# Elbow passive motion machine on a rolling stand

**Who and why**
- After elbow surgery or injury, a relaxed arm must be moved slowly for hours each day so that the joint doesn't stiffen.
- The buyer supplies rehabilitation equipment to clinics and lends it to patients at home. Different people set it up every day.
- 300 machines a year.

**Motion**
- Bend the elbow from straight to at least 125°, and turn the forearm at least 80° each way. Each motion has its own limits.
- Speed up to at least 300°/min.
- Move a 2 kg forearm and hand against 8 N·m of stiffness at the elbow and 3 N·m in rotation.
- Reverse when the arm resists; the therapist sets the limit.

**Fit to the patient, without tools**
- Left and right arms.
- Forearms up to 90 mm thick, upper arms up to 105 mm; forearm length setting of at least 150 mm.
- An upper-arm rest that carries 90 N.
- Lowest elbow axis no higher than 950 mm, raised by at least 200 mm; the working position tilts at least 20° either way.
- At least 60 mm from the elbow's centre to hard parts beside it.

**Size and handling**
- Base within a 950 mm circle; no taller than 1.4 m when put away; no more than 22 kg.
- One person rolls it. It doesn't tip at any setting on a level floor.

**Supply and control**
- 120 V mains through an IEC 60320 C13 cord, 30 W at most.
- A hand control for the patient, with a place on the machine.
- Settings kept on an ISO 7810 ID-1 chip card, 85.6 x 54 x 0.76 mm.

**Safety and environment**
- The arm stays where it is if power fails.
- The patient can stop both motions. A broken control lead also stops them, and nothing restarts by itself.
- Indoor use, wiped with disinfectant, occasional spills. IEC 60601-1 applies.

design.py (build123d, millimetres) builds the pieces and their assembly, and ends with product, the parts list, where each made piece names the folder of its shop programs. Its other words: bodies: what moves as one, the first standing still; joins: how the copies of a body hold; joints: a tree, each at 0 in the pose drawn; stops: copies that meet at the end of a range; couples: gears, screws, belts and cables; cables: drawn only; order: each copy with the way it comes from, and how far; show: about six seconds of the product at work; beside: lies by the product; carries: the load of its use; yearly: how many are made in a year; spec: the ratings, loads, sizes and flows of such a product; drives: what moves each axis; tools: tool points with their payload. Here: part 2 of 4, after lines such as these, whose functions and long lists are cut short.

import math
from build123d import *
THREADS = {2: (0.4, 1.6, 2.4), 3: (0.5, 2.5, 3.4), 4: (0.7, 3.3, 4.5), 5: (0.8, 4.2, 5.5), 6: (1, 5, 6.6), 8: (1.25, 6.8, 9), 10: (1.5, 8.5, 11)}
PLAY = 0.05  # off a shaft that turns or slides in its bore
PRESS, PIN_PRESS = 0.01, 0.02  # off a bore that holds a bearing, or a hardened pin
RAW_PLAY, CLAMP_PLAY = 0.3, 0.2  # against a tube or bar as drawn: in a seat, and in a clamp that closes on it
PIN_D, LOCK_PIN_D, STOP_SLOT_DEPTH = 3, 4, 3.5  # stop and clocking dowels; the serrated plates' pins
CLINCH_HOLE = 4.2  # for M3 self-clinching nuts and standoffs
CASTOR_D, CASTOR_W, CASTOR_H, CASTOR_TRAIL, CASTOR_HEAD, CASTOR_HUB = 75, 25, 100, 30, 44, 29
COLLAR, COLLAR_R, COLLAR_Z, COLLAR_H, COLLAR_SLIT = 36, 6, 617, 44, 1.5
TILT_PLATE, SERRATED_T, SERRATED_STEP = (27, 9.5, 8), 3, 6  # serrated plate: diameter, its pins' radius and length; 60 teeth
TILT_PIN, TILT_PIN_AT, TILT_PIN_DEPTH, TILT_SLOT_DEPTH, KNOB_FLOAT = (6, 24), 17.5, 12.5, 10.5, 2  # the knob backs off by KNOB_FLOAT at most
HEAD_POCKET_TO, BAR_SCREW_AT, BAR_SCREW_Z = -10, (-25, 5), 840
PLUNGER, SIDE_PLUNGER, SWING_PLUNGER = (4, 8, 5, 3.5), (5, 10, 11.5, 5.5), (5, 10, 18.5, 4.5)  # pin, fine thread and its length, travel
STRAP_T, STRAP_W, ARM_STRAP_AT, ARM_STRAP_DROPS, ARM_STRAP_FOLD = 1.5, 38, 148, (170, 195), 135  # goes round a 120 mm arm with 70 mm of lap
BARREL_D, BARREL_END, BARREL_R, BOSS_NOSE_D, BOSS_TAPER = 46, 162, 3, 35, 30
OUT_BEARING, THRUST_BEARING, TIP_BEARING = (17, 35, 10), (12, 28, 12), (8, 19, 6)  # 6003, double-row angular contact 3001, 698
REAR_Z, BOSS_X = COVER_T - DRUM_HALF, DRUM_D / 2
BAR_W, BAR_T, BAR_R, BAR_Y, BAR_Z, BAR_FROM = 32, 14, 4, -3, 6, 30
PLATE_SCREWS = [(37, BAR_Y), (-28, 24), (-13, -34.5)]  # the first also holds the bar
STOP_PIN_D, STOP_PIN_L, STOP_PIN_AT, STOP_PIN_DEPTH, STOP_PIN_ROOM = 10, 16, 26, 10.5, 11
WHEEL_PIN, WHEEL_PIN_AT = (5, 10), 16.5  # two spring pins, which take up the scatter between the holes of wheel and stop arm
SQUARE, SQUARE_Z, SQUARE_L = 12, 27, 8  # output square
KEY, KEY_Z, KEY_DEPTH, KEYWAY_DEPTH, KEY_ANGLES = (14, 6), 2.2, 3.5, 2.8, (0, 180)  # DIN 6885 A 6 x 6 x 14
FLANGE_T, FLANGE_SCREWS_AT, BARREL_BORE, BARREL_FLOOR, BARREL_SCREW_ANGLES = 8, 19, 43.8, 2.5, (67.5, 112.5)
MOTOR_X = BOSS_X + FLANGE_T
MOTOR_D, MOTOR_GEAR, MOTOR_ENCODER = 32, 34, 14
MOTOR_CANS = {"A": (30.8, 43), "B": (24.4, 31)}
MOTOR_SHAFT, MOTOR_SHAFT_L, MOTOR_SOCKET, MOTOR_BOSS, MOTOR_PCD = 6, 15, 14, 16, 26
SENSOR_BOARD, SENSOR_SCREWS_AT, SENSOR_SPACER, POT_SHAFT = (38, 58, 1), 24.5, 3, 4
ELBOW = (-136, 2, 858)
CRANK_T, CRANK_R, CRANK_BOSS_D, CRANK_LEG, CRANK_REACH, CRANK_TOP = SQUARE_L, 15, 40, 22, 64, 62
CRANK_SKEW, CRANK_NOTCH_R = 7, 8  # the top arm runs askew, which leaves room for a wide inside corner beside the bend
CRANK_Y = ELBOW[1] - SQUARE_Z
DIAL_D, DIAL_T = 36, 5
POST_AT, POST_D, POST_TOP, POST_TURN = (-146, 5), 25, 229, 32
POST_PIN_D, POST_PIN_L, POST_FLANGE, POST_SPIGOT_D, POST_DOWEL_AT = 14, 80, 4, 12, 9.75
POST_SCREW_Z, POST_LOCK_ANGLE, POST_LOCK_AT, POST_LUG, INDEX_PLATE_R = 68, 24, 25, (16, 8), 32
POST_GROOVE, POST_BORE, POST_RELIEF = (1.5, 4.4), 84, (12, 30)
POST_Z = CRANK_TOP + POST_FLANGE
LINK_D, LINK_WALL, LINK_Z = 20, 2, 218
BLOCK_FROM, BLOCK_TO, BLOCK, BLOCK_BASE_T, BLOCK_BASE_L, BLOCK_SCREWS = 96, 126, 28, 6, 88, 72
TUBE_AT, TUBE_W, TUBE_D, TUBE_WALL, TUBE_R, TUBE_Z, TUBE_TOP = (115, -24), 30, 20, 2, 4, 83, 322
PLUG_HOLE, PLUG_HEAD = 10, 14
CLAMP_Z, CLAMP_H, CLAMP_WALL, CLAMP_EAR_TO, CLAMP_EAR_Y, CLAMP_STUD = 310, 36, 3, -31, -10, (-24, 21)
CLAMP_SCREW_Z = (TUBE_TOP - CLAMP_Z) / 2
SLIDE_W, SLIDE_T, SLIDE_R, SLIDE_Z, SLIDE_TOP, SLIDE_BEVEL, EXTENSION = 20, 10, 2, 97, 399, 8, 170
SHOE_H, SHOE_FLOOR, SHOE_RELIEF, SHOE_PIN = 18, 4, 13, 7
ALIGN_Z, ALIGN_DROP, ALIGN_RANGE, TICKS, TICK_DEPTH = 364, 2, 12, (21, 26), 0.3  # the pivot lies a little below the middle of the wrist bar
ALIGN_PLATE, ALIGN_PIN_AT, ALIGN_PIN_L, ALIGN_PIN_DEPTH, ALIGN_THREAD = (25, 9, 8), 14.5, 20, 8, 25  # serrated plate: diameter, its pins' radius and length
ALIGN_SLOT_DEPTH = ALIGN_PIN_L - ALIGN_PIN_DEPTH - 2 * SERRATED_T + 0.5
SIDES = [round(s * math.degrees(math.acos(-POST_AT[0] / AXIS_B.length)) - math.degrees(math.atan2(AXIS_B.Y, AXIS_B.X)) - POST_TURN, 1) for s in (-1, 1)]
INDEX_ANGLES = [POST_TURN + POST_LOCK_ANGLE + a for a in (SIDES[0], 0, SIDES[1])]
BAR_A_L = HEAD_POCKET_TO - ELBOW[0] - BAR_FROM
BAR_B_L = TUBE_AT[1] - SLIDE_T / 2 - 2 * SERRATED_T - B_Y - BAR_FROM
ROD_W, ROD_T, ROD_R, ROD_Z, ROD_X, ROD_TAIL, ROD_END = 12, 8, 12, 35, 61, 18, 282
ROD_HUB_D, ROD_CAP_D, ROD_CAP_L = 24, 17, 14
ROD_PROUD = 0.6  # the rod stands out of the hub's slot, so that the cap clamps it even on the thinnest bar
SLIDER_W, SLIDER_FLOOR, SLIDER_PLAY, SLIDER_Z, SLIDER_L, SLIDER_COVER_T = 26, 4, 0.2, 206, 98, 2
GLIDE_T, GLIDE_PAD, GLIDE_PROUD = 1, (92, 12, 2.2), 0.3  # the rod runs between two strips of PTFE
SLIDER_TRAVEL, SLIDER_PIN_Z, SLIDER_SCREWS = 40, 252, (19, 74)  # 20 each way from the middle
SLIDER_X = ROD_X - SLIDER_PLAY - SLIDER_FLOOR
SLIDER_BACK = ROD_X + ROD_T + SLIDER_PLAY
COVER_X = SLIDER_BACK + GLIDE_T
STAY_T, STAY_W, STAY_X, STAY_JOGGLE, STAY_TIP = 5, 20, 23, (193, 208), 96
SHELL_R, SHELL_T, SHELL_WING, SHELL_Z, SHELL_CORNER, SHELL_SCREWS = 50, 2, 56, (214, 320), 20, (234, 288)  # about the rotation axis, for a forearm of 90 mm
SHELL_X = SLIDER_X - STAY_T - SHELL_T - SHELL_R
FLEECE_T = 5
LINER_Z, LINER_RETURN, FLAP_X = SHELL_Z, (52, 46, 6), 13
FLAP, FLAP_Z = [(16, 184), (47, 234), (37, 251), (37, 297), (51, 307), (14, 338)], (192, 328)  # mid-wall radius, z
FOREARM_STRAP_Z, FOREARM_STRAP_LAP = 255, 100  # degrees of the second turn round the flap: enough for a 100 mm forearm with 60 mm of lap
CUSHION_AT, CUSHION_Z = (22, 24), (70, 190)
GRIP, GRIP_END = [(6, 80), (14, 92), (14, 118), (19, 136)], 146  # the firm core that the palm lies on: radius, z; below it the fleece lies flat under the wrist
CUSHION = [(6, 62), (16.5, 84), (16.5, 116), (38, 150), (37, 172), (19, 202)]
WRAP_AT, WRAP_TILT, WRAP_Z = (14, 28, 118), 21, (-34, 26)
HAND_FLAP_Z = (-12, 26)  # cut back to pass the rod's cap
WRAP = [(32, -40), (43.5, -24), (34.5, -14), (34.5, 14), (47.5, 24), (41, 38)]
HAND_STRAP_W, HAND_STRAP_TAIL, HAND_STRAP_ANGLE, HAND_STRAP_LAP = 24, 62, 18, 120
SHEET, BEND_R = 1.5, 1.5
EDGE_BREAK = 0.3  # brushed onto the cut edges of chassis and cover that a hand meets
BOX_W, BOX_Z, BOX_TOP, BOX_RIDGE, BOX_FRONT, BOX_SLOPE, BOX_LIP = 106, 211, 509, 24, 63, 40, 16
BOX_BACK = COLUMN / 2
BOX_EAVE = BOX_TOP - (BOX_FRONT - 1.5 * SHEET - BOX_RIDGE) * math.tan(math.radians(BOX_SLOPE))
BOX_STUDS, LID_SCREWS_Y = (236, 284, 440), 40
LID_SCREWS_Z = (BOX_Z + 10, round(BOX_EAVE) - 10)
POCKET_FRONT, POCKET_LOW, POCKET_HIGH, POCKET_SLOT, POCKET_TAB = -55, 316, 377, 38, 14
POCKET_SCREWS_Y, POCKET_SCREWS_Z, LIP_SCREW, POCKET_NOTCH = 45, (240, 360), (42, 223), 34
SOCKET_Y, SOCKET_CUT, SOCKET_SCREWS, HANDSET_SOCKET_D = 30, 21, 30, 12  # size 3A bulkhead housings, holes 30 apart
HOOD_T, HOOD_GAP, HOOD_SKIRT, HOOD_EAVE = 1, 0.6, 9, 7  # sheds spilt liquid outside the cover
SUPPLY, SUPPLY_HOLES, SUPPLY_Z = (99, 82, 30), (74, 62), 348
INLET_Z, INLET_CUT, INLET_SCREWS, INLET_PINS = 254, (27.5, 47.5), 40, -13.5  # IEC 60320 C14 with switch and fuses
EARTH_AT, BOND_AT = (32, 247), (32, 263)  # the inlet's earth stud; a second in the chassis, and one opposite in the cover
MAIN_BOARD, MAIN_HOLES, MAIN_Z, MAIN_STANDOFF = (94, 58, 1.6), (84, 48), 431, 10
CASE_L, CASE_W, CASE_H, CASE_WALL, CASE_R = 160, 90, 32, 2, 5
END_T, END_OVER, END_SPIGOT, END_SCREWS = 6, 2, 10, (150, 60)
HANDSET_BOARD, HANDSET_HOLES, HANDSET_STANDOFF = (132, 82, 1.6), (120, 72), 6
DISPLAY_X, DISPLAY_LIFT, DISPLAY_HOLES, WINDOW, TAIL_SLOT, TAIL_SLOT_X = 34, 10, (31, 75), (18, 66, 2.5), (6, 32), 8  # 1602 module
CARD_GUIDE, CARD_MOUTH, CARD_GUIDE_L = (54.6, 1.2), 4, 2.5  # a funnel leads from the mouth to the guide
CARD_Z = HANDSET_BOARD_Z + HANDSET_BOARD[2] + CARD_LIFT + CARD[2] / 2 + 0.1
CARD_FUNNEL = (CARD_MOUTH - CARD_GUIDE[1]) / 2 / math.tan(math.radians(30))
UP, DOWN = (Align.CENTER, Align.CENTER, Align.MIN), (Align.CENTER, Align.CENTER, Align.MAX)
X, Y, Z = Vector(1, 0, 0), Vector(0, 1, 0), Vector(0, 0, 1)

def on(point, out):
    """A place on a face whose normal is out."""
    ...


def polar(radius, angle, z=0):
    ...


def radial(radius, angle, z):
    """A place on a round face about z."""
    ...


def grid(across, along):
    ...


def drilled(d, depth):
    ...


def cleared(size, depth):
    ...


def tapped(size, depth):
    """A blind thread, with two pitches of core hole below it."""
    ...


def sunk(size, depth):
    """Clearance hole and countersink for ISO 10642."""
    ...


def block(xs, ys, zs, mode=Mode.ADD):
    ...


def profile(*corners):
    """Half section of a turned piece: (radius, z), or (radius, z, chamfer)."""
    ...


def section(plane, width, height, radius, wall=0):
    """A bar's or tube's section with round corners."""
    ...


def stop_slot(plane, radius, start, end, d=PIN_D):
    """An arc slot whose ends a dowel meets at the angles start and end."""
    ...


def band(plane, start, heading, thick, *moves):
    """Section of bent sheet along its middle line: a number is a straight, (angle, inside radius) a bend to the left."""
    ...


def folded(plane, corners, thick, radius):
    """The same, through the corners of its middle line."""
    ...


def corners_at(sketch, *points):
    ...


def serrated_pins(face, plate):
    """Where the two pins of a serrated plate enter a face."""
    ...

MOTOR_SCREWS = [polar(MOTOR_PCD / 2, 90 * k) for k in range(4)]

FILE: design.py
def make_motor_barrel():
    with BuildPart() as barrel:
        revolve(profile((BARREL_BORE / 2, BOSS_X, 0.3), (BARREL_D / 2, BOSS_X), (BARREL_D / 2, BARREL_END), (0, BARREL_END), (0, BARREL_END - BARREL_FLOOR), (BARREL_BORE / 2, BARREL_END - BARREL_FLOOR, 1.5)))
        fillet(barrel.edges().group_by(Axis.Z)[-1], BARREL_R)
        with Locations(*[radial(BARREL_D / 2, a, BOSS_X + FLANGE_T / 2) for a in BARREL_SCREW_ANGLES]):
            cleared(3, 3)
    return barrel.part


def drive_bar(length):
    with BuildPart() as bar:
        extrude(section(Plane.YZ, BAR_T, BAR_W, BAR_R), length)
        with Locations(on((PLATE_SCREWS[0][0] - BAR_FROM, 0, -BAR_W / 2), -Z)):
            tapped(4, 10)
    return bar.part


def make_elbow_bar():
    with BuildPart() as bar:
        add(drive_bar(BAR_A_L))
        with Locations(on((BAR_SCREW_AT[0] - ELBOW[0] - BAR_FROM, -BAR_T / 2, ELBOW[1] - BAR_Z - BAR_SCREW_AT[1]), -Y)):
            drilled(5, BAR_T)  # M5
    return bar.part


def make_wrist_bar():
    end = Plane((BAR_B_L, 0, ALIGN_DROP), Z, X)
    with BuildPart() as bar:
        add(drive_bar(BAR_B_L))
        with Locations(end):
            tapped(8, ALIGN_THREAD)
        with Locations(*serrated_pins(end, ALIGN_PLATE)):
            drilled(LOCK_PIN_D - PIN_PRESS, ALIGN_PLATE[2] + 0.5)
        with Locations(Location(end) * Pos(-ALIGN_PIN_AT, 0)):
            drilled(PIN_D - PIN_PRESS, ALIGN_PIN_DEPTH)
        with Locations(on((BAR_B_L - 11, 0, -BAR_W / 2), -Z)):  # the mark that the scale is read by
            drilled(2, 1)
    return bar.part


def board(size, holes, hole_d=3.2):
    with BuildPart() as part:
        extrude(section(Plane.XY, *size[:2], 3), size[2])
        with Locations(*holes):
            Hole(hole_d / 2)
    return part.part


def make_sensor_board():
    with BuildPart() as part:
        add(board(SENSOR_BOARD, [(0, -SENSOR_SCREWS_AT), (0, SENSOR_SCREWS_AT)]))
        Hole(POT_SHAFT / 2 + 0.5)
    return part.part


# Forearm frame

def index_plate():
    """The crank's end under the post, with a quadrant for the side plunger."""
    ends = INDEX_ANGLES[0] - 14, INDEX_ANGLES[-1] + 14
    with BuildSketch() as plate:
        Polygon((0, 0), *[polar(2 * INDEX_PLATE_R, a) for a in (ends[0], sum(ends) / 2, ends[1])], align=None)
        Circle(INDEX_PLATE_R, mode=Mode.INTERSECT)
        fillet(corners_at(plate, polar(INDEX_PLATE_R, ends[1])), 5)
        Circle(POST_D / 2)
    return Pos(POST_AT) * plate.sketch


def make_crank():
    near, outer = -CRANK_REACH + CRANK_LEG, CRANK_Y - CRANK_T
    bend_z, bend_y = CRANK_TOP - CRANK_T - CRANK_R, CRANK_Y + CRANK_R
    high, low = CRANK_BOSS_D / 2, CRANK_BOSS_D / 2 - CRANK_LEG
    with BuildPart() as crank:
        with BuildSketch(Plane.XZ.offset(-CRANK_Y)) as face:
            Polygon((0, low), (0, high), (near, high), (near, bend_z), (-CRANK_REACH, bend_z), (-CRANK_REACH, low), align=None)
            Circle(CRANK_BOSS_D / 2)
            fillet(corners_at(face, (-CRANK_REACH, low), (-high, low)), 4)
            fillet(corners_at(face, (near, high)), CRANK_NOTCH_R)
            Rectangle(SQUARE, SQUARE, mode=Mode.SUBTRACT)
        extrude(amount=CRANK_T, dir=-Y)
        extrude(band(Plane.YZ.offset(-CRANK_REACH), (outer + CRANK_T / 2, bend_z), 90, CRANK_T, (-90, CRANK_R)), CRANK_LEG, dir=X)
        far, side = POST_AT[1] + POST_D / 2, POST_AT[1] - POST_D / 2
        with BuildSketch(Plane.XY.offset(CRANK_TOP)) as top:
            heel, notch = (near, far + CRANK_SKEW), (-CRANK_REACH, side + CRANK_SKEW)
            Polygon((near, bend_y), heel, (POST_AT[0], far), (POST_AT[0], side), notch, (-CRANK_REACH, bend_y), align=None)
            fillet(corners_at(top, heel), 4)
            add(index_plate())
            fillet(corners_at(top, notch, Vector(POST_AT) + polar(INDEX_PLATE_R, INDEX_ANGLES[0])), CRANK_NOTCH_R)
            with Locations(POST_AT):
                Circle(POST_SPIGOT_D / 2 + 0.1, mode=Mode.SUBTRACT)
            with Locations(*[Vector(POST_AT) + polar(POST_LOCK_AT, a) for a in INDEX_ANGLES]):
                Circle(SIDE_PLUNGER[0] / 2 + PLAY, mode=Mode.SUBTRACT)
        extrude(amount=CRANK_T, dir=-Z)
    return crank.part


def make_dial():
    with BuildPart() as dial:
        revolve(profile((0, 0), (DIAL_D / 2, 0, 0.3), (DIAL_D / 2, DIAL_T, 1), (0, DIAL_T)))
        with Locations((0, 0, DIAL_T)):
            sunk(6, DIAL_T)
    return dial.part


def make_post_pin():
    r, spigot, groove = (POST_PIN_D - PLAY) / 2, POST_SPIGOT_D / 2, [POST_SCREW_Z + s * POST_GROOVE[1] / 2 for s in (-1, 1)]
    with BuildPart() as pin:
        revolve(profile((0, -POST_FLANGE - CRANK_T), (spigot, -POST_FLANGE - CRANK_T, 1), (spigot, -POST_FLANGE), (POST_D / 2, -POST_FLANGE), (POST_D / 2, 0), (r, 0),
                        (r, groove[0]), (r - POST_GROOVE[0], groove[0]), (r - POST_GROOVE[0], groove[1]), (r, groove[1]), (r, POST_PIN_L, 1), (0, POST_PIN_L)))
        extrude(stop_slot(Plane.XY, POST_DOWEL_AT, 180 + SIDES[0], 180 + SIDES[1]), -POST_FLANGE, mode=Mode.SUBTRACT)
    return pin.part


def make_post():
    length, (relief, left) = POST_TOP - POST_Z, POST_RELIEF
    with BuildPart() as post:
        revolve(profile((POST_PIN_D / 2, 0), (POST_D / 2, 0, 0.3), (POST_D / 2, length, 0.6), (0, length), (0, length - left), (relief / 2, length - left), (relief / 2, POST_BORE), (POST_PIN_D / 2, POST_BORE)))
        with Locations(on((-POST_DOWEL_AT, 0, 0), -Z)):
            drilled(PIN_D - PIN_PRESS, 7.5)
        with Locations(radial(POST_D / 2, POST_LOCK_ANGLE, POST_SCREW_Z)):
            drilled(4, POST_D / 2)  # M4
    return post.part


def make_post_lug():
    width, thick = POST_LUG
    with BuildPart() as part:
        with BuildSketch():
            SlotCenterPoint((POST_LOCK_AT / 2, 0), (POST_LOCK_AT, 0), width)
            Circle(POST_D / 2, mode=Mode.SUBTRACT)  # coped to the post
            with Locations((POST_LOCK_AT, 0)):
                Circle(SIDE_PLUNGER[1] / 2, mode=Mode.SUBTRACT)  # M10 x 1
        extrude(amount=thick)
    return part.part


def make_link():
    with BuildPart() as link:
        with BuildSketch(Plane.YZ.offset(POST_D / 2 - 4)):
            Circle(LINK_D / 2)
            Circle(LINK_D / 2 - LINK_WALL, mode=Mode.SUBTRACT)
        extrude(amount=BLOCK_TO - POST_D / 2 + 4)
        Hole(POST_D / 2)  # coped to the post
        with Locations(((BLOCK_FROM + BLOCK_TO) / 2, 0)):
            Hole(5 / 2)
    return link.part


def make_link_block():
    back = TUBE_AT[1] + TUBE_D / 2
    with BuildPart() as part:
        with BuildSketch(Plane.YZ.offset(BLOCK_FROM)) as side:
            Rectangle(BLOCK, BLOCK)
            with Locations((back + BLOCK_BASE_T / 2, 0)):
                Rectangle(BLOCK_BASE_T, BLOCK_BASE_L)
            fillet(corners_at(side, *[(y, s * BLOCK / 2) for y in (BLOCK / 2, back + BLOCK_BASE_T) for s in (-1, 1)]), 6.5)
            Circle((LINK_D + RAW_PLAY) / 2, mode=Mode.SUBTRACT)
        extrude(amount=BLOCK_TO - BLOCK_FROM)
        with Locations(((BLOCK_FROM + BLOCK_TO) / 2, 0)):
            Hole(5 / 2)
        with Locations(*[on((TUBE_AT[0], back, s * BLOCK_SCREWS / 2), -Y) for s in (-1, 1)]):
            drilled(5, BLOCK_BASE_T)  # M5
    return part.part


BLOCK_SCREWS_Z = (LINK_Z - BLOCK_SCREWS / 2, LINK_Z + BLOCK_SCREWS / 2)


def make_forearm_tube():
    with BuildPart() as tube:
        extrude(section(Plane.XY.offset(TUBE_Z), TUBE_W, TUBE_D, TUBE_R, TUBE_WALL), TUBE_TOP - TUBE_Z)
        with Locations(*[radial(TUBE_D / 2, 270, z) for z in BLOCK_SCREWS_Z]):
            drilled(PLUG_HOLE, TUBE_WALL)
            cleared(5, TUBE_D)
        with Locations(radial(TUBE_D / 2, 270, CLAMP_Z + CLAMP_SCREW_Z)):
            drilled(3.2, TUBE_WALL)
    return tube.part


def make_forearm_clamp():
    back, seat = TUBE_D / 2 + CLAMP_WALL, TUBE_TOP - CLAMP_Z
    with BuildPart() as clamp:
        with BuildSketch() as plan:
            Polygon((TUBE_W / 2 + CLAMP_WALL, -back), (TUBE_W / 2 + CLAMP_WALL, back), (CLAMP_EAR_TO, back), (CLAMP_EAR_TO, CLAMP_EAR_Y), (-TUBE_W / 2, -back), align=None)
            fillet(plan.vertices(), 4)
        extrude(amount=CLAMP_H)
        extrude(section(Plane.XY, TUBE_W + RAW_PLAY, TUBE_D + RAW_PLAY, TUBE_R), seat, mode=Mode.SUBTRACT)
        extrude(section(Plane.XY, SLIDE_W + RAW_PLAY, SLIDE_T + CLAMP_PLAY, SLIDE_R), CLAMP_H, mode=Mode.SUBTRACT)
        block((CLAMP_EAR_TO, 0), (-COLLAR_SLIT / 2, COLLAR_SLIT / 2), (0, CLAMP_H), Mode.SUBTRACT)
        block((CLAMP_EAR_TO, TUBE_W), (0, back), (seat, seat + COLLAR_SLIT), Mode.SUBTRACT)  # frees the jaw from the seat
        with Locations(on((CLAMP_STUD[0], back, CLAMP_STUD[1]), Y)):
            cleared(6, back)
            drilled(6, 2 * back)  # M6
        with Locations(radial(back, 270, CLAMP_SCREW_Z)):
            drilled(3, CLAMP_WALL + 1)  # M3
    return clamp.part


PULL_PIN_Z, REST_PIN_Z = TUBE_TOP - EXTENSION - 2, CLAMP_Z + CLAMP_H + 2


def make_slide_bar():
    face = Plane((0, -SLIDE_T / 2, ALIGN_Z), X, -Y)
    with BuildPart() as bar:
        extrude(section(Plane.XY.offset(SLIDE_Z), SLIDE_W, SLIDE_T, SLIDE_R), SLIDE_TOP - SLIDE_Z)
        with BuildSketch(Plane.YZ):
            for s in (-1, 1):
                Polygon((s * 1.5, SLIDE_TOP), (s * SLIDE_T / 2, SLIDE_TOP - SLIDE_BEVEL), (s * SLIDE_T / 2, SLIDE_TOP), align=None)
        extrude(amount=SLIDE_W, both=True, mode=Mode.SUBTRACT)
        with Locations(face):
            drilled(8.2, SLIDE_T)
        with Locations(*serrated_pins(Plane(face.origin, Z, -Y), ALIGN_PLATE)):
            drilled(LOCK_PIN_D - PIN_PRESS, SLIDE_T)
        extrude(stop_slot(face, ALIGN_PIN_AT, 90 - ALIGN_RANGE, 90 + ALIGN_RANGE), -ALIGN_SLOT_DEPTH, mode=Mode.SUBTRACT)
        with BuildSketch(face):  # the alignment scale
            for angle in range(90 - ALIGN_RANGE, 90 + ALIGN_RANGE + 1, SERRATED_STEP):
                with Locations(polar(sum(TICKS) / 2, angle)):
                    SlotOverall(TICKS[1] - TICKS[0], 1, rotation=angle)
        extrude(amount=-TICK_DEPTH, mode=Mode.SUBTRACT)
        with Locations(radial(SLIDE_T / 2, 90, REST_PIN_Z)):
            drilled(4, SLIDE_T)
        for d, z in ((4, PULL_PIN_Z), (3, SLIDE_Z + SHOE_PIN)):
            with Locations(radial(SLIDE_W / 2, 0, z)):
                drilled(d, SLIDE_W)
    return bar.part


def make_slide_shoe():
    width, depth = TUBE_W - 2 * TUBE_WALL - RAW_PLAY, TUBE_D - 2 * TUBE_WALL - RAW_PLAY
    with BuildPart() as shoe:
        with BuildSketch(Plane.XY.offset(-SHOE_FLOOR)) as plan:
            RectangleRounded(width, depth, TUBE_R - TUBE_WALL)
            with Locations((0, SLIDE_T - 0.5), (0, 0.5 - SLIDE_T)):  # passes the screw heads and the plugs
                RectangleRounded(SHOE_RELIEF, SLIDE_T, 2.2, mode=Mode.SUBTRACT)
        extrude(amount=SHOE_H)
        extrude(section(Plane.XY, SLIDE_W + CLAMP_PLAY, SLIDE_T + CLAMP_PLAY, SLIDE_R), SHOE_H, mode=Mode.SUBTRACT)
        with Locations(radial(width / 2, 0, SHOE_PIN)):
            drilled(3, width)
    return shoe.part


# Forearm support

def make_rod_hub():
    top = ROD_Z + ROD_T - ROD_PROUD
    with BuildPart() as hub:
        revolve(profile((0, SQUARE_Z), (ROD_HUB_D / 2, SQUARE_Z, 0.5), (ROD_HUB_D / 2, top, 0.5), (0, top)))
        block((-SQUARE / 2, SQUARE / 2), (-SQUARE / 2, SQUARE / 2), (SQUARE_Z, top), Mode.SUBTRACT)
        block((-ROD_HUB_D, ROD_HUB_D), (-ROD_W / 2 - 0.1, ROD_W / 2 + 0.1), (ROD_Z, top), Mode.SUBTRACT)
    return hub.part


def make_rod_cap():
    with BuildPart() as cap:
        revolve(profile((THREADS[6][2] / 2, 0), (ROD_CAP_D / 2, 0), (ROD_CAP_D / 2, ROD_CAP_L, 1), (5.5, ROD_CAP_L), (5.5, ROD_CAP_L - 6), (THREADS[6][2] / 2, ROD_CAP_L - 6)))
    return cap.part


def make_support_rod():
    with BuildPart() as rod:
        extrude(folded(Plane.XZ, [(-ROD_TAIL, ROD_Z + ROD_T / 2), (ROD_X + ROD_T / 2, ROD_Z + ROD_T / 2), (ROD_X + ROD_T / 2, ROD_END)], ROD_T, ROD_R), ROD_W / 2, both=True)
        with Locations((0, 0, ROD_Z + ROD_T)):
            drilled(6.2, ROD_T)
        with Locations(on((ROD_X + ROD_T, 0, SLIDER_PIN_Z), X)):
            drilled(PIN_D, ROD_T)
    return rod.part


SLIDER_HOLES = [(y, SLIDER_Z + SLIDER_L / 2 + 4 + z) for y, z in grid(*SLIDER_SCREWS)]
GLIDE_SEAT = Plane((ROD_X - SLIDER_PLAY - GLIDE_T, 0, SLIDER_Z + SLIDER_L / 2), Z, X)


def make_slider():
    with BuildPart() as slider:
        block((SLIDER_X, SLIDER_BACK), (-SLIDER_W / 2, SLIDER_W / 2), (SLIDER_Z, SLIDER_Z + SLIDER_L))
        block((ROD_X - SLIDER_PLAY - GLIDE_PROUD, SLIDER_BACK), (-ROD_W / 2 - SLIDER_PLAY, ROD_W / 2 + SLIDER_PLAY), (SLIDER_Z, SLIDER_Z + SLIDER_L), Mode.SUBTRACT)
        extrude(section(GLIDE_SEAT, GLIDE_PAD[0] + 0.2, GLIDE_PAD[1] + 0.2, GLIDE_PAD[2]), GLIDE_T, mode=Mode.SUBTRACT)
        with Locations(*[on((SLIDER_BACK, *p), X) for p in SLIDER_HOLES]):
            cleared(3, SLIDER_BACK - SLIDER_X)
    return slider.part


def make_slider_pad():
    with BuildPart() as pad:
        extrude(section(GLIDE_SEAT, *GLIDE_PAD), GLIDE_T)
    return pad.part


def slider_plate(x, thick, spare):
    """Closes the slider's channel; spare lengthens the stop pin's slot."""
    with BuildPart() as plate:
        with BuildSketch(Plane.YZ.offset(x)):
            with Locations((0, SLIDER_Z + SLIDER_L / 2)):
                Rectangle(SLIDER_W, SLIDER_L)
            with Locations((0, SLIDER_PIN_Z + SLIDER_TRAVEL / 2)):
                SlotOverall(SLIDER_TRAVEL + PIN_D + spare, PIN_D + 0.4, rotation=90, mode=Mode.SUBTRACT)
        extrude(amount=thick)
        with Locations(*[on((x + thick, *p), X) for p in SLIDER_HOLES]):
            cleared(3, thick)
    return plate.part


def make_slider_liner():
    return slider_plate(SLIDER_BACK, GLIDE_T, 1)


def make_slider_cover():
    return slider_plate(COVER_X, SLIDER_COVER_T, 0)


def make_hand_stay():
    back, front, low = SLIDER_X - STAY_T / 2, STAY_X + STAY_T / 2, SLIDER_Z + SLIDER_L
    near, far, root = CUSHION_AT[1] - STAY_W / 2, CUSHION_AT[1] + STAY_W / 2, STAY_JOGGLE[1] + 8
    with BuildPart() as stay:
        extrude(folded(Plane.XZ.offset(-near), [(back, root), (back, STAY_JOGGLE[1]), (front, STAY_JOGGLE[0]), (front, STAY_TIP)], STAY_T, STAY_T), STAY_W, dir=Y)
        fillet(stay.edges().filter_by(Axis.X).group_by(Axis.Z)[0], 6)
        with BuildSketch(Plane.YZ.offset(SLIDER_X)) as plate:
            Polygon((-SLIDER_W / 2, root), (far, root), (far, root + 12), (SLIDER_W / 2, root + 32), (SLIDER_W / 2, low), (-SLIDER_W / 2, low), align=None)
            fillet(corners_at(plate, (far, root + 12), (SLIDER_W / 2, root + 32)), 6)
        extrude(amount=STAY_T, dir=-X)
        with Locations(*[on((SLIDER_X, *p), X) for p in SLIDER_HOLES]):
            drilled(3, STAY_T)  # M3
        with Locations(*[on((SLIDER_X, 0, z), X) for z in SHELL_SCREWS]):
            drilled(4, STAY_T)  # M4
    return stay.part


def make_palm_grip():
    with BuildPart() as grip:
        revolve(profile((0, GRIP[0][1]), (*GRIP[0], 2), (*GRIP[1], 4), (*GRIP[2], 4), (*GRIP[3], 3), (GRIP[3][0], GRIP_END, 3), (0, GRIP_END)))
        block((STAY_X - CUSHION_AT[0] - 0.15, STAY_X - CUSHION_AT[0] + STAY_T + 0.15), (-STAY_W / 2 - 0.15, STAY_W / 2 + 0.15), (STAY_TIP, GRIP_END), Mode.SUBTRACT)
    return grip.part


def make_forearm_shell():
    length = SHELL_Z[1] - SHELL_Z[0]
    with BuildPart() as shell:
        extrude(band(Plane.XY.offset(SHELL_Z[0]), polar(SHELL_R + SHELL_T / 2, -SHELL_WING), 90 - SHELL_WING, SHELL_T, (2 * SHELL_WING, SHELL_R)), length, dir=Z)
        for s in (-1, 1):  # round corners on both edges
            with BuildSketch(Plane(polar(SHELL_R - 10, s * SHELL_WING, sum(SHELL_Z) / 2), polar(1, s * (SHELL_WING - 90)), polar(1, s * SHELL_WING))):
                Rectangle(SHELL_CORNER, length, align=(Align.MIN, Align.CENTER))
                RectangleRounded(3 * SHELL_CORNER, length, SHELL_CORNER, align=(Align.MIN, Align.CENTER), mode=Mode.SUBTRACT)
            extrude(amount=14, mode=Mode.SUBTRACT)
        with Locations(*[radial(SHELL_R + SHELL_T, 0, z) for z in SHELL_SCREWS]):
            cleared(4, 2 * SHELL_T)
    return shell.part


def make_shell_liner():
    """It follows the shell, and its edges turn in to the flap."""
    (wing, turn, radius), mid = LINER_RETURN, SHELL_R - FLEECE_T / 2
    heading, small = 90 + wing + turn, radius + FLEECE_T / 2
    bend = polar(mid - small, wing) + polar(small, wing + turn)
    run = (bend.X - FLAP_X + SHELL_X) / -math.cos(math.radians(heading))
    start = bend + polar(run, heading)
    with BuildPart() as liner:
        extrude(band(Plane.XY.offset(LINER_Z[0]), (start.X, -start.Y), 180 - heading, FLEECE_T, run, (turn, radius), (2 * wing, SHELL_R - FLEECE_T), (turn, radius), run), LINER_Z[1] - LINER_Z[0], dir=Z)
    return liner.part


def fleece_wall(corners):
    return folded(Plane.XZ, corners, FLEECE_T, 2 if corners is WRAP else 6)


def fleece_half(corners, ends):
    """Half a padded sleeve about z, on the +y side."""
    with BuildPart() as half:
        revolve(fleece_wall(corners), Axis.Z, 180)
        block((-100, 100), (-100, 100), ends, Mode.INTERSECT)
    return half.part


def make_forearm_flap():
    return fleece_half(FLAP, FLAP_Z)


def make_palm_cushion():
    return fleece_half(CUSHION, CUSHION_Z)


def make_hand_wrap():
    return fleece_half(WRAP, WRAP_Z)


def make_hand_flap():
    return fleece_half(WRAP, HAND_FLAP_Z)


def lapped(circles):
    """Moves of a strap that runs anticlockwise round (centre, radius) in turn: its start, its heading, and straights and bends."""
    ways = [math.degrees(math.atan2((b - a).Y, (b - a).X) - math.asin((s - r) / (b - a).length)) for (a, r), (b, s) in zip(circles, circles[1:])]
    moves = []
    for k, ((a, r), (b, s)) in enumerate(zip(circles, circles[1:])):
        moves += [((ways[k] - ways[k - 1]) % 360, r)] * (k > 0) + [math.sqrt((b - a).length ** 2 - (s - r) ** 2)]
    return circles[0][0] + polar(circles[0][1] + STRAP_T / 2, ways[0] - 90), ways[0], moves


def make_forearm_strap():
    """Round slider, shell and flap, and on over its own first turn."""
    back, small, layer = COVER_X + SLIDER_COVER_T - SHELL_X, 2, STRAP_T + 0.2
    corners = [Vector(back - small, s * (SLIDER_W / 2 + 1)) for s in (-1, 1)]
    edges = [polar(SHELL_R + SHELL_T - 6, s * (SHELL_WING + 1)) for s in (-1, 1)]
    flap, waist = Vector(FLAP_X - SHELL_X, 0), FLAP[2][0] + FLEECE_T / 2
    first = [(corners[1], small), (edges[1], 6), (flap, waist), (edges[0], 6)]
    second = [(centre, radius + layer) for centre, radius in [(corners[0], small), *first[:3]]]
    start, heading, moves = lapped([(Vector(back - small, -SLIDER_W / 2), small), *first, *second])
    with BuildPart() as strap:
        extrude(band(Plane.XY.offset(FOREARM_STRAP_Z), (start.X, start.Y), heading, STRAP_T, *moves, (FOREARM_STRAP_LAP, waist + layer)), STRAP_W, dir=Z)
    return strap.part


def make_hand_strap():
    """One turn, a lap over it, and the tail that it is pulled by."""
    waist, layer = WRAP[2][0] + FLEECE_T / 2, STRAP_T + 0.2
    start = HAND_STRAP_ANGLE - HAND_STRAP_LAP
    with BuildPart() as strap:
        extrude(band(Plane.XY, polar(waist + STRAP_T / 2, start), start + 90, STRAP_T, (270, waist), layer, (90 + HAND_STRAP_LAP, waist + layer), (-80, 3), HAND_STRAP_TAIL), HAND_STRAP_W / 2, both=True)
    return strap.part


# Electronics box

ROOF = Plane(((BOX_RIDGE + BOX_FRONT - 1.5 * SHEET) / 2, 0, (BOX_TOP + BOX_EAVE - SHEET) / 2), Y, Z.rotate(Axis.Y, BOX_SLOPE)).offset(SHEET / 2)  # y runs up the slope
BACK_WALL = Plane.YZ.offset(BOX_BACK + SHEET)
LID_SCREWS = [(s * LID_SCREWS_Y, z) for s in (-1, 1) for z in LID_SCREWS_Z]
POCKET_SCREWS = [(s * POCKET_SCREWS_Y, z) for s in (-1, 1) for z in POCKET_SCREWS_Z]
SUPPLY_SCREWS = [(y, SUPPLY_Z + z) for z, y in grid(*SUPPLY_HOLES)]
MAIN_POSTS = [(y, MAIN_Z + z) for y, z in grid(*MAIN_HOLES)]
ROOF_SCREWS = grid(2 * SOCKET_Y, SOCKET_SCREWS)


def roof_holes(screw_d):
    with BuildSketch(ROOF) as holes:
        with Locations((-SOCKET_Y, 0), (SOCKET_Y, 0)):
            RectangleRounded(SOCKET_CUT, SOCKET_CUT, 1)
        with Locations(*ROOF_SCREWS):
            Circle(screw_d / 2)
        Circle(HANDSET_SOCKET_D / 2 + 0.1)
    return holes.sketch


def make_box_chassis(edge_break=EDGE_BREAK):
    lip, back, low, top, eave = BOX_FRONT - 1.5 * SHEET, BOX_BACK + SHEET / 2, BOX_Z + SHEET / 2, BOX_TOP - SHEET / 2, BOX_EAVE - SHEET / 2
    with BuildPart() as chassis:
        body, short = [(back, low), (back, top), (BOX_RIDGE, top)], polar(3, 180 - BOX_SLOPE)
        extrude(folded(Plane.XZ, [(lip - 4, low), *body, (lip + short.X, eave + short.Y)], SHEET, BEND_R), BOX_W / 2 - SHEET - 0.2, both=True)
        extrude(folded(Plane.XZ, [(lip, low + BOX_LIP), (lip, low), *body, (lip, eave), (lip, eave - BOX_LIP)], SHEET, BEND_R), BOX_W / 2 - SHEET - BEND_R - 0.2, both=True)
        with BuildSketch(BACK_WALL):
            for d, places in ((6, [(0, z) for z in BOX_STUDS]), (THREADS[3][2], POCKET_SCREWS + SUPPLY_SCREWS), (CLINCH_HOLE, MAIN_POSTS), (4, [EARTH_AT, BOND_AT])):
                with Locations(*places):
                    Circle(d / 2)
        extrude(amount=-SHEET, mode=Mode.SUBTRACT)
        extrude(roof_holes(CLINCH_HOLE), -SHEET, mode=Mode.SUBTRACT)
        with Locations(*[on((BOX_FRONT - SHEET, *p), X) for p in LID_SCREWS]):
            drilled(CLINCH_HOLE, SHEET)
        if edge_break:
            chamfer(chassis.edges().filter_by(Axis.Z).group_by(Axis.X)[0], edge_break)
    return chassis.part


def make_box_hood():
    """It lies on the roof; its skirts and its eave lap over the cover."""
    side, rise = BOX_W / 2 + HOOD_GAP + HOOD_T / 2, (SHEET + HOOD_T) / 2
    ridge = Vector(BOX_RIDGE + rise * math.tan(math.radians(BOX_SLOPE / 2)), BOX_TOP + HOOD_T / 2)
    length = (BOX_FRONT - BOX_RIDGE) / math.cos(math.radians(BOX_SLOPE)) + HOOD_EAVE
    eave = ridge + polar(length, -BOX_SLOPE)
    with BuildPart() as hood:
        extrude(folded(Plane.XZ, [(BOX_BACK + 0.2, ridge.Y), (ridge.X, ridge.Y), (eave.X, eave.Y)], HOOD_T, BEND_R + SHEET), side - HOOD_T / 2 - HOOD_GAP, both=True)
        across = Plane((eave.X, 0, eave.Y), Y, -ROOF.y_dir)
        extrude(folded(across, [(-side, -HOOD_SKIRT), (-side, 0), (side, 0), (side, -HOOD_SKIRT)], HOOD_T, HOOD_GAP), length - 3, dir=ROOF.y_dir)
        extrude(roof_holes(THREADS[3][2]), HOOD_T, mode=Mode.SUBTRACT)
    return hood.part

def make_box_cover(edge_break=EDGE_BREAK):
    side, front, flat = (BOX_W - SHEET) / 2, BOX_FRONT - SHEET / 2, BOX_FRONT - SHEET - BEND_R
    with BuildPart() as cover:
        extrude(folded(Plane.XY.offset(BOX_Z), [(BOX_BACK, -side), (front, -side), (front, side), (BOX_BACK, side)], SHEET, BEND_R), BOX_TOP - BOX_Z, dir=Z)
        with BuildSketch(Plane.XZ):
            Polygon((BOX_BACK, BOX_TOP), (BOX_BACK, BOX_TOP - 0.3), (BOX_RIDGE - 0.6, BOX_TOP - 0.3), (flat, BOX_EAVE - 1.8), (BOX_FRONT, BOX_EAVE - 1.8),
                    (BOX_FRONT, BOX_TOP), align=None)
        extrude(amount=BOX_W, both=True, mode=Mode.SUBTRACT)
        with BuildSketch(Plane.YZ.offset(BOX_FRONT)):
            with Locations(*LID_SCREWS):
                Circle(THREADS[3][2] / 2)
            with Locations((0, INLET_Z)):
                RectangleRounded(*INLET_CUT, 2)
                with GridLocations(INLET_SCREWS, 0, 2, 1):
                    Circle(CLINCH_HOLE / 2)
            with Locations(BOND_AT):
                Circle(4 / 2)
        extrude(amount=-SHEET, mode=Mode.SUBTRACT)
        if edge_break:
            chamfer(cover.edges().group_by(Axis.X)[0].filter_by(Axis.Z) + cover.edges().group_by(Axis.Z)[0].filter_by(Axis.Y, reverse=True), edge_break)
    return cover.part


def pocket_side(sense, low):
    """One side of the programmer's pocket, with its lip and its tab."""
    side, front, back, curve = sense * (BOX_W - SHEET) / 2, POCKET_FRONT + SHEET / 2, BOX_BACK - SHEET / 2, SHEET + BEND_R
    with BuildPart() as part:
        plan = [(front, sense * POCKET_SLOT / 2), (front, side), (back, side), (back, side - sense * POCKET_TAB)]
        extrude(folded(Plane.XY.offset(low), plan, SHEET, BEND_R), POCKET_HIGH - low, dir=Z)
        with BuildSketch(Plane.XZ):
            Polygon((POCKET_FRONT, POCKET_LOW), (POCKET_FRONT + curve, POCKET_LOW), (BOX_BACK - curve, POCKET_HIGH), (POCKET_FRONT, POCKET_HIGH), align=None)
        extrude(amount=BOX_W, both=True, mode=Mode.SUBTRACT)
        fillet(part.edges().filter_by(Axis.X).sort_by_distance((front, sense * POCKET_SLOT / 2, POCKET_LOW))[0], 8)
        with Locations(*[on((BOX_BACK, sense * POCKET_SCREWS_Y, z), X) for z in POCKET_SCREWS_Z]):
            drilled(CLINCH_HOLE, SHEET)
        with Locations(on((POCKET_FRONT, sense * LIP_SCREW[0], LIP_SCREW[1]), -X)):
            cleared(3, SHEET)
    return part.part


def make_box_pocket():
    side, low, floor_from, floor_to = (BOX_W - SHEET) / 2, BOX_Z + SHEET / 2, POCKET_FRONT + 7, BOX_BACK - 5
    flange = POCKET_FRONT + 1.5 * SHEET + 0.2
    with BuildPart() as pocket:
        add(pocket_side(-1, BOX_Z + 2 * SHEET + BEND_R))
        extrude(folded(Plane.YZ.offset(floor_from), [(-side, low + 5), (-side, low), (side - SHEET, low)], SHEET, BEND_R), floor_to - floor_from, dir=X)
        extrude(folded(Plane.XZ, [(flange, LIP_SCREW[1] + 6), (flange, low), (floor_from + 1, low)], SHEET, BEND_R), side - 5, both=True)
        extrude(section(Plane.XY.offset(BOX_Z), POCKET_NOTCH, POCKET_NOTCH, 5), SHEET, mode=Mode.SUBTRACT)
        with Locations(*[on((flange + SHEET / 2, s * LIP_SCREW[0], LIP_SCREW[1]), X) for s in (-1, 1)]):
            drilled(CLINCH_HOLE, SHEET)
    return pocket.part


def make_pocket_side():
    return pocket_side(1, BOX_Z)  # a piece of its own, since so deep a U would strike the punch


def make_motor_board():
    return board(MAIN_BOARD, grid(*MAIN_HOLES))


# Programmer

DISPLAY_POSTS = [(DISPLAY_X - DISPLAY_HOLES[0] / 2, s * DISPLAY_HOLES[1] / 2) for s in (-1, 1)]  # the header carries the display's upper edge


def make_programmer_case():
    with BuildPart() as case:
        extrude(section(Plane.YZ, CASE_W, CASE_H, CASE_R, CASE_WALL), CASE_L / 2, both=True)
        with BuildSketch(Plane.XY.offset(CASE_H / 2)):
            with Locations((DISPLAY_X, 0)):
                RectangleRounded(*WINDOW)
            with Locations((TAIL_SLOT_X, 0)):  # for the key foil's tail
                SlotOverall(*TAIL_SLOT[::-1], rotation=90)
        extrude(amount=-CASE_WALL, mode=Mode.SUBTRACT)
        with Locations(*[on((*p, -CASE_H / 2), -Z) for p in grid(*HANDSET_HOLES) + grid(*END_SCREWS)]):
            cleared(3, CASE_WALL)
    return case.part


def make_display_pane():
    with BuildPart() as pane:
        extrude(section(Plane.XY, WINDOW[0] - 0.2, WINDOW[1] - 0.2, WINDOW[2]), CASE_WALL)
    return pane.part


def programmer_end():
    inside = 2 * CASE_WALL + 0.2
    with BuildPart() as end:
        extrude(section(Plane.YZ, CASE_W + 2 * END_OVER, CASE_H + 2 * END_OVER, CASE_R + END_OVER), END_T)
        chamfer(end.edges().group_by(Axis.X)[-1], 1)
        extrude(section(Plane.YZ, CASE_W - inside, CASE_H - inside, CASE_R - CASE_WALL), -END_SPIGOT)
        with Locations(*[on(((END_SCREWS[0] - CASE_L) / 2, s * END_SCREWS[1] / 2, (inside - CASE_H) / 2), -Z) for s in (-1, 1)]):
            tapped(3, 7)
    return end.part


def make_programmer_lead_end():
    with BuildPart() as end:
        add(programmer_end())
        with Locations(on((END_T, 0, 0), X)):
            drilled(8, END_T + END_SPIGOT)  # M8
    return end.part


def make_programmer_card_end():
    with BuildPart() as end:
        add(programmer_end())
        throat = CARD_GUIDE_L - END_SPIGOT
        for x, high in ((END_T, CARD_MOUTH), (throat + CARD_FUNNEL, CARD_MOUTH), (throat, CARD_GUIDE[1]), (-END_SPIGOT, CARD_GUIDE[1])):
            with BuildSketch(Plane((x, 0, CARD_Z), Y, X)):
                SlotCenterToCenter(CARD_GUIDE[0] - CARD_GUIDE[1], high)
        loft(ruled=True, mode=Mode.SUBTRACT)
    return end.part


def make_programmer_board():
    with BuildPart() as part:
        add(board(HANDSET_BOARD, grid(*HANDSET_HOLES)))
        with Locations(*DISPLAY_POSTS):
            Hole(2.2 / 2)
    return part.part


# Standard parts

CAP_HEADS, BUTTON_HEADS = {3: 5.5, 4: 7, 5: 8.5, 6: 10, 8: 13}, {3: 5.7, 4: 7.6, 5: 9.5, 6: 10.5}
WAVE_T = 0.5
WASHERS, NUTS = {4: (4.3, 8, 0.8), 8: (8.4, 16, 1.6)}, {4: (7, 3.2), 8: (13, 6.8)}
INNER_RINGS = {OUT_BEARING: 22.8, THRUST_BEARING: 17.1, TIP_BEARING: 11.5}
FASTENERS = {
    "Leg screw": "ISO7380 M6x12", "Hub dowel": "ISO2338 5x16", "Lift stop screw": "ISO7380 M4x4", "Collar screw": "ISO4026 M4x6",
    "Tilt washer": "ISO7089 M8", "Tilt nut": "ISO4032 M8", "Knob nut": "ISO4035 M8",
    "Tie screw": "ISO4762 M8x25", "Cup dowel": "ISO2338 3x10", "Head screw": "ISO4026 M6x20", "Bar screw": "ISO4762 M5x20",
    "Stem screw": "ISO10642 M6x16", "Tray screw": "ISO7380 M4x10",
    "Worm screw": "ISO4026 M4x4", "Motor screw": "ISO4762 M3x8", "Flange screw": "ISO4762 M3x16",
    "Plate screw": "ISO4762 M4x16", "Sensor screw": "ISO7380 M3x8", "Cover screw": "ISO10642 M3x8", "Barrel screw": "ISO7380 M3x5",
    "Dial screw": "ISO10642 M6x16", "Post screw": "ISO4026 M4x6", "Block screw": "ISO7380 M5x8", "Clamp screw": "ISO4026 M3x4",
    "Alignment screw": "ISO4762 M8x40", "Alignment washer": "ISO7089 M8", "Spring washer": "DIN137 M8",
    "Rod screw": "ISO4762 M6x25", "Slider screw": "ISO7380 M3x20", "Shell screw": "ISO7380 M4x6",
    "Clinch nut": "CLINCH M3", "Supply screw": "ISO7380 M3x4", "Pocket screw": "ISO7380 M3x5", "Lip screw": "ISO7380 M3x5",
    "Lid screw": "ISO7380 M3x5", "Inlet screw": "ISO10642 M3x6", "Socket screw": "ISO7380 M3x8", "Board standoff": "STANDOFF M3x10", "Board screw": "ISO7380 M3x5",
    "Earth stud": "STUD M4x10", "Earth nut": "ISO4032 M4",
    "Case screw": "ISO7380 M3x5", "Programmer board screw": "ISO7380 M3x4", "End screw": "ISO7380 M3x8", "Display screw": "ISO7045 M2x4",
}
SPRING_PINS = {"Guide pin": (3, 20), "Lug pin": (5, 20), "Link pin": (5, 28), "Rest pin": (4, 16), "Pull pin": (4, 24), "Shoe pin": (3, 24), "Slider pin": (3, 10), "Wheel pin": WHEEL_PIN}
HARD_PINS = {"Tilt dowel": TILT_PIN, "Swing dowel": (PIN_D, 10), "Post dowel": (PIN_D, 10), "Alignment dowel": (PIN_D, ALIGN_PIN_L), "Stop pin": (STOP_PIN_D, STOP_PIN_L)}


def hexagon(across, low, high):
    with BuildSketch(Plane.XY.offset(low)) as sketch:
        RegularPolygon(across / 2, 6, major_radius=False)
    return sketch.sketch, high - low


def make_fastener(name):
    kind, size = FASTENERS[name].split()
    d, length = (*map(int, size.lstrip("M").split("x")), 0)[:2]
    r, tip = d / 2, [(0, -length), (d / 2, -length, 0.12 * d)]
    with BuildPart() as part:
        if kind == "ISO4762":
            revolve(profile(*tip, (r, 0), (CAP_HEADS[d] / 2, 0), (CAP_HEADS[d] / 2, d, 0.09 * d), (0, d)))
            extrude(*hexagon(0.8 * d, 0.45 * d, d), mode=Mode.SUBTRACT)
        elif kind == "ISO7380":
            head = BUTTON_HEADS[d] / 2
            revolve(profile(*tip, (r, 0), (head, 0), (head, 0.08 * d), (0.9 * head, 0.22 * d), (0.45 * head, 0.55 * d), (0, 0.55 * d)))
            extrude(*hexagon(0.6 * d, 0.2 * d, d), mode=Mode.SUBTRACT)
        elif kind == "ISO10642":
            revolve(profile(*tip, (r, -0.62 * d), (1.12 * d, 0), (0, 0)))
            extrude(*hexagon(0.65 * d, -0.44 * d, 0), mode=Mode.SUBTRACT)
        elif kind == "ISO7045":
            revolve(profile(*tip, (r, 0), (d, 0), (d, 0.8 * d, 0.4 * d), (0, 0.8 * d)))
        elif kind == "ISO4026":
            revolve(profile(*tip, (r, 0), (0, 0)))
            extrude(*hexagon(r, -0.4 * d, 0), mode=Mode.SUBTRACT)
        elif kind == "ISO2338":
            revolve(profile((0, 0), (r, 0, 0.1 * d), (r, length, 0.1 * d), (0, length)))
        elif kind in ("ISO7089", "DIN137"):
            Cylinder(WASHERS[d][1] / 2, WASHERS[d][2] if kind == "ISO7089" else WAVE_T, align=UP)
            Hole(WASHERS[d][0] / 2)
        elif kind in ("ISO4032", "ISO4035"):
            extrude(*hexagon(NUTS[d][0], 0, NUTS[d][1] if kind == "ISO4032" else d / 2))
            Hole(r)
        elif kind == "STANDOFF":
            Cylinder(CLINCH_HOLE / 2, length, align=UP)
            Hole(r)
        elif kind == "CLINCH":
            revolve(profile((r, -0.9), (CLINCH_HOLE / 2, -0.9), (CLINCH_HOLE / 2, 0), (3.15, 0), (3.15, 1.5), (r, 1.5)))
        else:
            revolve(profile((0, 0), (r, 0), (r, length, 0.12 * d), (0, length)))
    return part.part


def make_sleeve(bore, outside, length):
    with BuildPart() as sleeve:
        Cylinder(outside / 2, length, align=UP)
        Hole(bore / 2)
    return sleeve.part


def make_inner_ring(bearing):
    return make_sleeve(bearing[0], INNER_RINGS[bearing], bearing[2])


def make_outer_ring(bearing):
    return make_sleeve(INNER_RINGS[bearing] + 0.4, bearing[1], bearing[2])


def make_spring_pin(d, length):
    with BuildPart() as pin:
        revolve(profile((0.3 * d, -length), (d / 2, -length, 0.1 * d), (d / 2, 0, 0.1 * d), (0.3 * d, 0)))
        block((-0.06 * d, 0.06 * d), (-d, 0), (-length, 0), Mode.SUBTRACT)
    return pin.part


def make_hard_pin(d, length):
    lead = {3: 0.5, 6: 1.2, 10: 2}[d]
    with BuildPart() as pin:
        revolve(profile((0, 0), (d / 2 - lead * math.tan(math.radians(15)), 0), (d / 2, lead), (d / 2, length), (0, length)))
        fillet(pin.edges().group_by(Axis.Z)[-1].filter_by(GeomType.CIRCLE), 0.08 * d)
    return pin.part


def make_weld_stud():
    with BuildPart() as stud:
        revolve(profile((0, 0), (2.75, 0), (2.75, 1, 0.25), (1.77, 1), (1.77, 2), (2, 2), (2, 8, 0.42), (0, 8)))
    return stud.part


def make_flange_nut():
    with BuildPart() as nut:
        extrude(*hexagon(NUTS[4][0], 0, 4.6))
        revolve(profile((0, 0), (5, 0), (5, 0.8), (3.5, 1.46), (0, 1.46)))
        Hole(4 / 2)
    return nut.part


def make_circlip(groove, width, lug):
    with BuildPart() as ring:
        with BuildSketch():
            with Locations((0, 0.2 * width)):
                Circle(groove / 2 + 0.8 * width)
            with Locations((0, -0.3 * groove)):
                Rectangle(10, groove, align=(Align.CENTER, Align.MAX))
            Circle(groove / 2 + lug, mode=Mode.INTERSECT)
            Circle(groove / 2, mode=Mode.SUBTRACT)
            Rectangle(3.3, 2 * groove, align=(Align.CENTER, Align.MAX), mode=Mode.SUBTRACT)
        extrude(amount=1)
    return ring.part


def make_key():
    with BuildPart() as key:
        with BuildSketch():
            SlotOverall(*KEY)
        extrude(amount=KEY[1])
    return key.part


def make_standoff(d, across, length):
    with BuildPart() as standoff:
        extrude(*hexagon(across, 0, length))
        Hole(d / 2)
    return standoff.part


# Castors, caps and handles

AXLE = Location(Plane((CASTOR_TRAIL, 0, CASTOR_D / 2 - CASTOR_H), X, Y))
CASTOR_STEM, CASTOR_CUP, CASTOR_SHEET = 25, 5, 2.5


def make_castor_head():
    under = -CASTOR_CUP - CASTOR_SHEET - 0.4
    with BuildPart() as head:
        revolve(profile((0, under - 2), (8.5, under - 2), (8.5, under), (6, under), (6, -CASTOR_CUP), (CASTOR_HEAD / 2, -CASTOR_CUP), (CASTOR_HEAD / 2, 0, 2.5),
                        (5, 0), (5, CASTOR_STEM, 1), (0, CASTOR_STEM)))
    return head.part


def make_castor_fork(braked):
    top, axle = -CASTOR_CUP - 0.2, AXLE.position.Z
    with BuildPart() as fork:
        with BuildSketch(Plane.XY.offset(top)):
            Circle(CASTOR_HEAD / 2)
            Rectangle(0.7 * CASTOR_HEAD, CASTOR_HUB + 2 * CASTOR_SHEET)
            Circle(6.1, mode=Mode.SUBTRACT)
        extrude(amount=-CASTOR_SHEET)
        for s in (-1, 1):
            with BuildSketch(Plane.XZ.offset(s * (CASTOR_HUB + CASTOR_SHEET) / 2)):
                with Locations((0, top - CASTOR_SHEET / 2)):
                    Rectangle(0.7 * CASTOR_HEAD, CASTOR_SHEET)
                with Locations((CASTOR_TRAIL, axle)):
                    Circle(10.4)
                make_hull()
            extrude(amount=CASTOR_SHEET / 2, both=True)
        if braked:  # the pedal, released
            extrude(folded(Plane.XZ, [(12, top - 8), (40, top - 8), (56, top - 15), (76, top - 12)], CASTOR_SHEET, 4), CASTOR_HUB / 2, both=True)
            block((52, 76), (-CASTOR_HUB / 2, CASTOR_HUB / 2), (top - 14, top - 7))
        with Locations(AXLE):
            Cylinder(6.8, CASTOR_HUB + 2 * CASTOR_SHEET + 6.4)
            Cylinder(6.8, CASTOR_HUB, mode=Mode.SUBTRACT)
            Cylinder(4, CASTOR_HUB)
    return fork.part


def make_castor_wheel():
    with BuildPart() as wheel:
        with Locations(AXLE):
            Cylinder(CASTOR_D / 2, CASTOR_W)
            fillet(wheel.edges().filter_by(GeomType.CIRCLE), 0.2 * CASTOR_W)
            Cylinder(0.37 * CASTOR_D, CASTOR_W, mode=Mode.SUBTRACT)
            Cylinder(0.37 * CASTOR_D, CASTOR_W / 2)
            Cylinder(9.2, CASTOR_HUB - 0.4)
            Cylinder(4.1, CASTOR_HUB, mode=Mode.SUBTRACT)
    return wheel.part


def make_tube_plug(width, height, radius, wall, head, deep):
    inside = max(radius - wall, 0.5)
    with BuildPart() as plug:
        extrude(section(Plane.XY, width, height, radius), head)
        fillet(plug.edges().group_by(Axis.Z)[-1], 0.4 * head)
        extrude(section(Plane.XY, width - 2 * wall - 2, height - 2 * wall - 2, 2, 1.6), -deep)
        for k in (1, 2, 3):
            extrude(section(Plane.XY.offset(-deep * k / 3.4), width - 2 * wall, height - 2 * wall, inside, 2), 0.9)
    return plug.part


def make_link_cap():
    r = LINK_D / 2 - LINK_WALL + 0.02
    with BuildPart() as plug:
        revolve(profile((0, 0), (r - 2.5, 0), (r - 2.5, -10), (r - 1, -10), (r - 1, 0), (LINK_D / 2, 0), (LINK_D / 2, 3, 1), (0, 3)))
        for z in (-3, -6, -9):
            revolve(profile((r - 1, z), (r, z), (r, z + 0.9), (r - 1, z + 0.9)))
    return plug.part


def make_hole_plug():
    r = PLUG_HOLE / 2 - 0.05
    with BuildPart() as plug:
        revolve(profile((0, 0), (r - 1, 0), (r - 1, -4.2), (r - 0.4, -4.2), (r + 0.4, -TUBE_WALL - 0.6), (r, -TUBE_WALL - 0.05), (r, 0), (PLUG_HEAD / 2, 0), (PLUG_HEAD / 2, 1.5, 0.8), (0, 1.5)))
        with Locations((0, 0, -0.8)), PolarLocations(0, 2, angular_range=180):
            Box(2 * PLUG_HOLE, 1.4, 4, align=DOWN, mode=Mode.SUBTRACT)
    return plug.part


def make_star_knob(d, height, hub, thread, stud):
    with BuildPart() as knob:
        with BuildSketch(Plane.XY.offset(height / 2)) as star:
            Circle(d / 2)
            with PolarLocations(0.56 * d, 7):
                Circle(0.15 * d, mode=Mode.SUBTRACT)
            fillet(star.vertices(), 0.06 * d)
        extrude(amount=height / 2)
        with Locations((0, 0, height - 0.9 * d)):
            Sphere(0.9 * d, mode=Mode.INTERSECT)
        revolve(profile((0, -stud), (thread / 2, -stud, 0.8), (thread / 2, 0), (hub / 2, 0), (hub / 2, height / 2), (0, height / 2)))
    return knob.part


TILT_STUD, CAM_STUD, CAM_HEIGHT, CAM_LEVER = 40, 25, 21, 60


def make_wing_knob():
    with BuildPart() as knob:
        with BuildSketch(Plane.XZ) as wings:
            Polygon((-9, 5), (9, 5), (26, 15), (26, 27), (-26, 27), (-26, 15), align=None)
            fillet(wings.vertices().sort_by(Axis.Y)[2:], 5)
        extrude(amount=7, both=True)
        with BuildSketch():
            Ellipse(28, 7)
        extrude(amount=27, mode=Mode.INTERSECT)
        revolve(profile((0, -TILT_STUD), (4, -TILT_STUD, 0.8), (4, 0), (9, 0), (10, 16), (7, 24), (0, 26)))
    return knob.part


def make_cam_stud():
    with BuildPart() as stud:
        revolve(profile((0, -CAM_STUD), (3, -CAM_STUD, 0.6), (3, 0), (7, 0), (7, CAM_HEIGHT - 9), (2.5, CAM_HEIGHT - 9), (2.5, CAM_HEIGHT), (0, CAM_HEIGHT)))
        with Locations(on((0, 0, CAM_HEIGHT), Y)):
            Cylinder(4, 16)
    return stud.part


def make_cam_lever():
    with BuildPart() as lever:
        with BuildSketch(Plane.XZ):
            with Locations((0, CAM_HEIGHT)):
                Circle(9)
                Polygon((0, 3), (CAM_LEVER, -3), (CAM_LEVER, 1), (0, 9), align=None)
                Circle(4.05, mode=Mode.SUBTRACT)
        extrude(amount=8, both=True)
        block((-10, 10), (-2.7, 2.7), (CAM_HEIGHT - 10, CAM_HEIGHT + 2.7), Mode.SUBTRACT)
    return lever.part


def make_plunger_body(pin, size, length, travel):
    with BuildPart() as body:
        extrude(*hexagon(size + 2, 0, 4))
        Cylinder(size / 2, length, align=DOWN)
        Hole(pin / 2 + 0.03)
    return body.part


def make_plunger_knob(pin, size, length, travel):
    r, tip, grip = pin / 2, 0.3 - length - travel, size / 2 + 4
    with BuildPart() as knob:
        revolve(profile((0, tip), (r, tip, 0.3), (r, 4), (grip - 3, 4), (grip - 3, 11), (grip, 13), (grip, 17, 1.2), (0, 17)))
    return knob.part


def make_serrated_plate(d, pins_at, pin_length):
    with BuildPart() as plate:
        Cylinder(d / 2, SERRATED_T, align=UP)
        with Locations((-pins_at, 0, SERRATED_T), (pins_at, 0, SERRATED_T)):
            Cylinder(LOCK_PIN_D / 2, pin_length, align=UP)
        Hole(8.4 / 2)
    return plate.part


# Motors and electrics

MOTOR_TAILS = {name: MOTOR_X + MOTOR_GEAR + length + MOTOR_ENCODER for name, (_, length) in MOTOR_CANS.items()}
GLAND_THREAD, GLAND_L, RELIEF_L, LEAD_D = 6, 13, 36, 3.5
POT, SOCKET_H, LATCH_PEG, HOOD_H, PLUG_L, GX_L = (11, 12, 2.1), 22, 7, 44, 93, 35
SUPPLY_TERMINALS = [(SUPPLY[0] / 2 - 8.5, 9.5 * k - 33, SUPPLY[2] - 10.5) for k in range(5)]  # L, N, earth, 0 V, 24 V
INLET_TABS = [(-4, 17.5, -32), (4, 17.5, -32), (0, INLET_PINS + 2, -32)]  # L and N behind the switch, earth
CORD_D, CORD_PLUG_L, MAINS_PLUG_L = 7, 58, 46


def make_gear_motor(name):
    r, can, tail = MOTOR_D / 2, MOTOR_CANS[name][0] / 2, MOTOR_TAILS[name]
    with BuildPart() as motor:
        revolve(profile((0, MOTOR_X + 4), (MOTOR_SHAFT / 2 + 0.03, MOTOR_X + 4), (MOTOR_SHAFT / 2 + 0.03, MOTOR_X - 2), (MOTOR_BOSS / 2 - 0.02, MOTOR_X - 2), (MOTOR_BOSS / 2 - 0.02, MOTOR_X),
                        (r, MOTOR_X), (r, MOTOR_X + MOTOR_GEAR), (can, MOTOR_X + MOTOR_GEAR), (can, tail - MOTOR_ENCODER), (can - 1.4, tail - MOTOR_ENCODER),
                        (can - 1.4, tail, 1), (0, tail)))
        with Locations(*[on(p + Z * MOTOR_X, -Z) for p in MOTOR_SCREWS]):
            drilled(3, 6)
    return motor.part


def make_motor_shaft():
    with BuildPart() as shaft:
        revolve(profile((0, MOTOR_X - MOTOR_SHAFT_L), (MOTOR_SHAFT / 2, MOTOR_X - MOTOR_SHAFT_L, 0.3), (MOTOR_SHAFT / 2, MOTOR_X + 4), (0, MOTOR_X + 4)))
        block((MOTOR_SHAFT / 2 - 0.5, MOTOR_SHAFT), (-MOTOR_SHAFT, MOTOR_SHAFT), (MOTOR_X - MOTOR_SHAFT_L, MOTOR_X - 4), Mode.SUBTRACT)
    return shaft.part


def make_pot_case():
    with BuildPart() as case:
        Box(*POT, align=UP)
        Hole(3.25)
    return case.part


def make_pot_rotor():
    with BuildPart() as rotor:
        Cylinder(3.2, POT[2], align=UP)
        Hole(POT_SHAFT / 2 + 0.03)
        block((POT_SHAFT / 2 - 0.47, 2.5), (-1.6, 1.6), (0, POT[2]))
    return rotor.part


def make_gland(length):
    """M8 gland; the long one ends in a bend relief."""
    with BuildPart() as gland:
        extrude(*hexagon(11, 0, 3))
        Cylinder(4, GLAND_THREAD, align=DOWN)
        revolve(profile((0, 3), (5.5, 3), (5.5, GLAND_L - 2), (4.5, GLAND_L - 1), (3.2, length), (0, length)))
        Hole(LEAD_D / 2 + 0.1)
    return gland.part
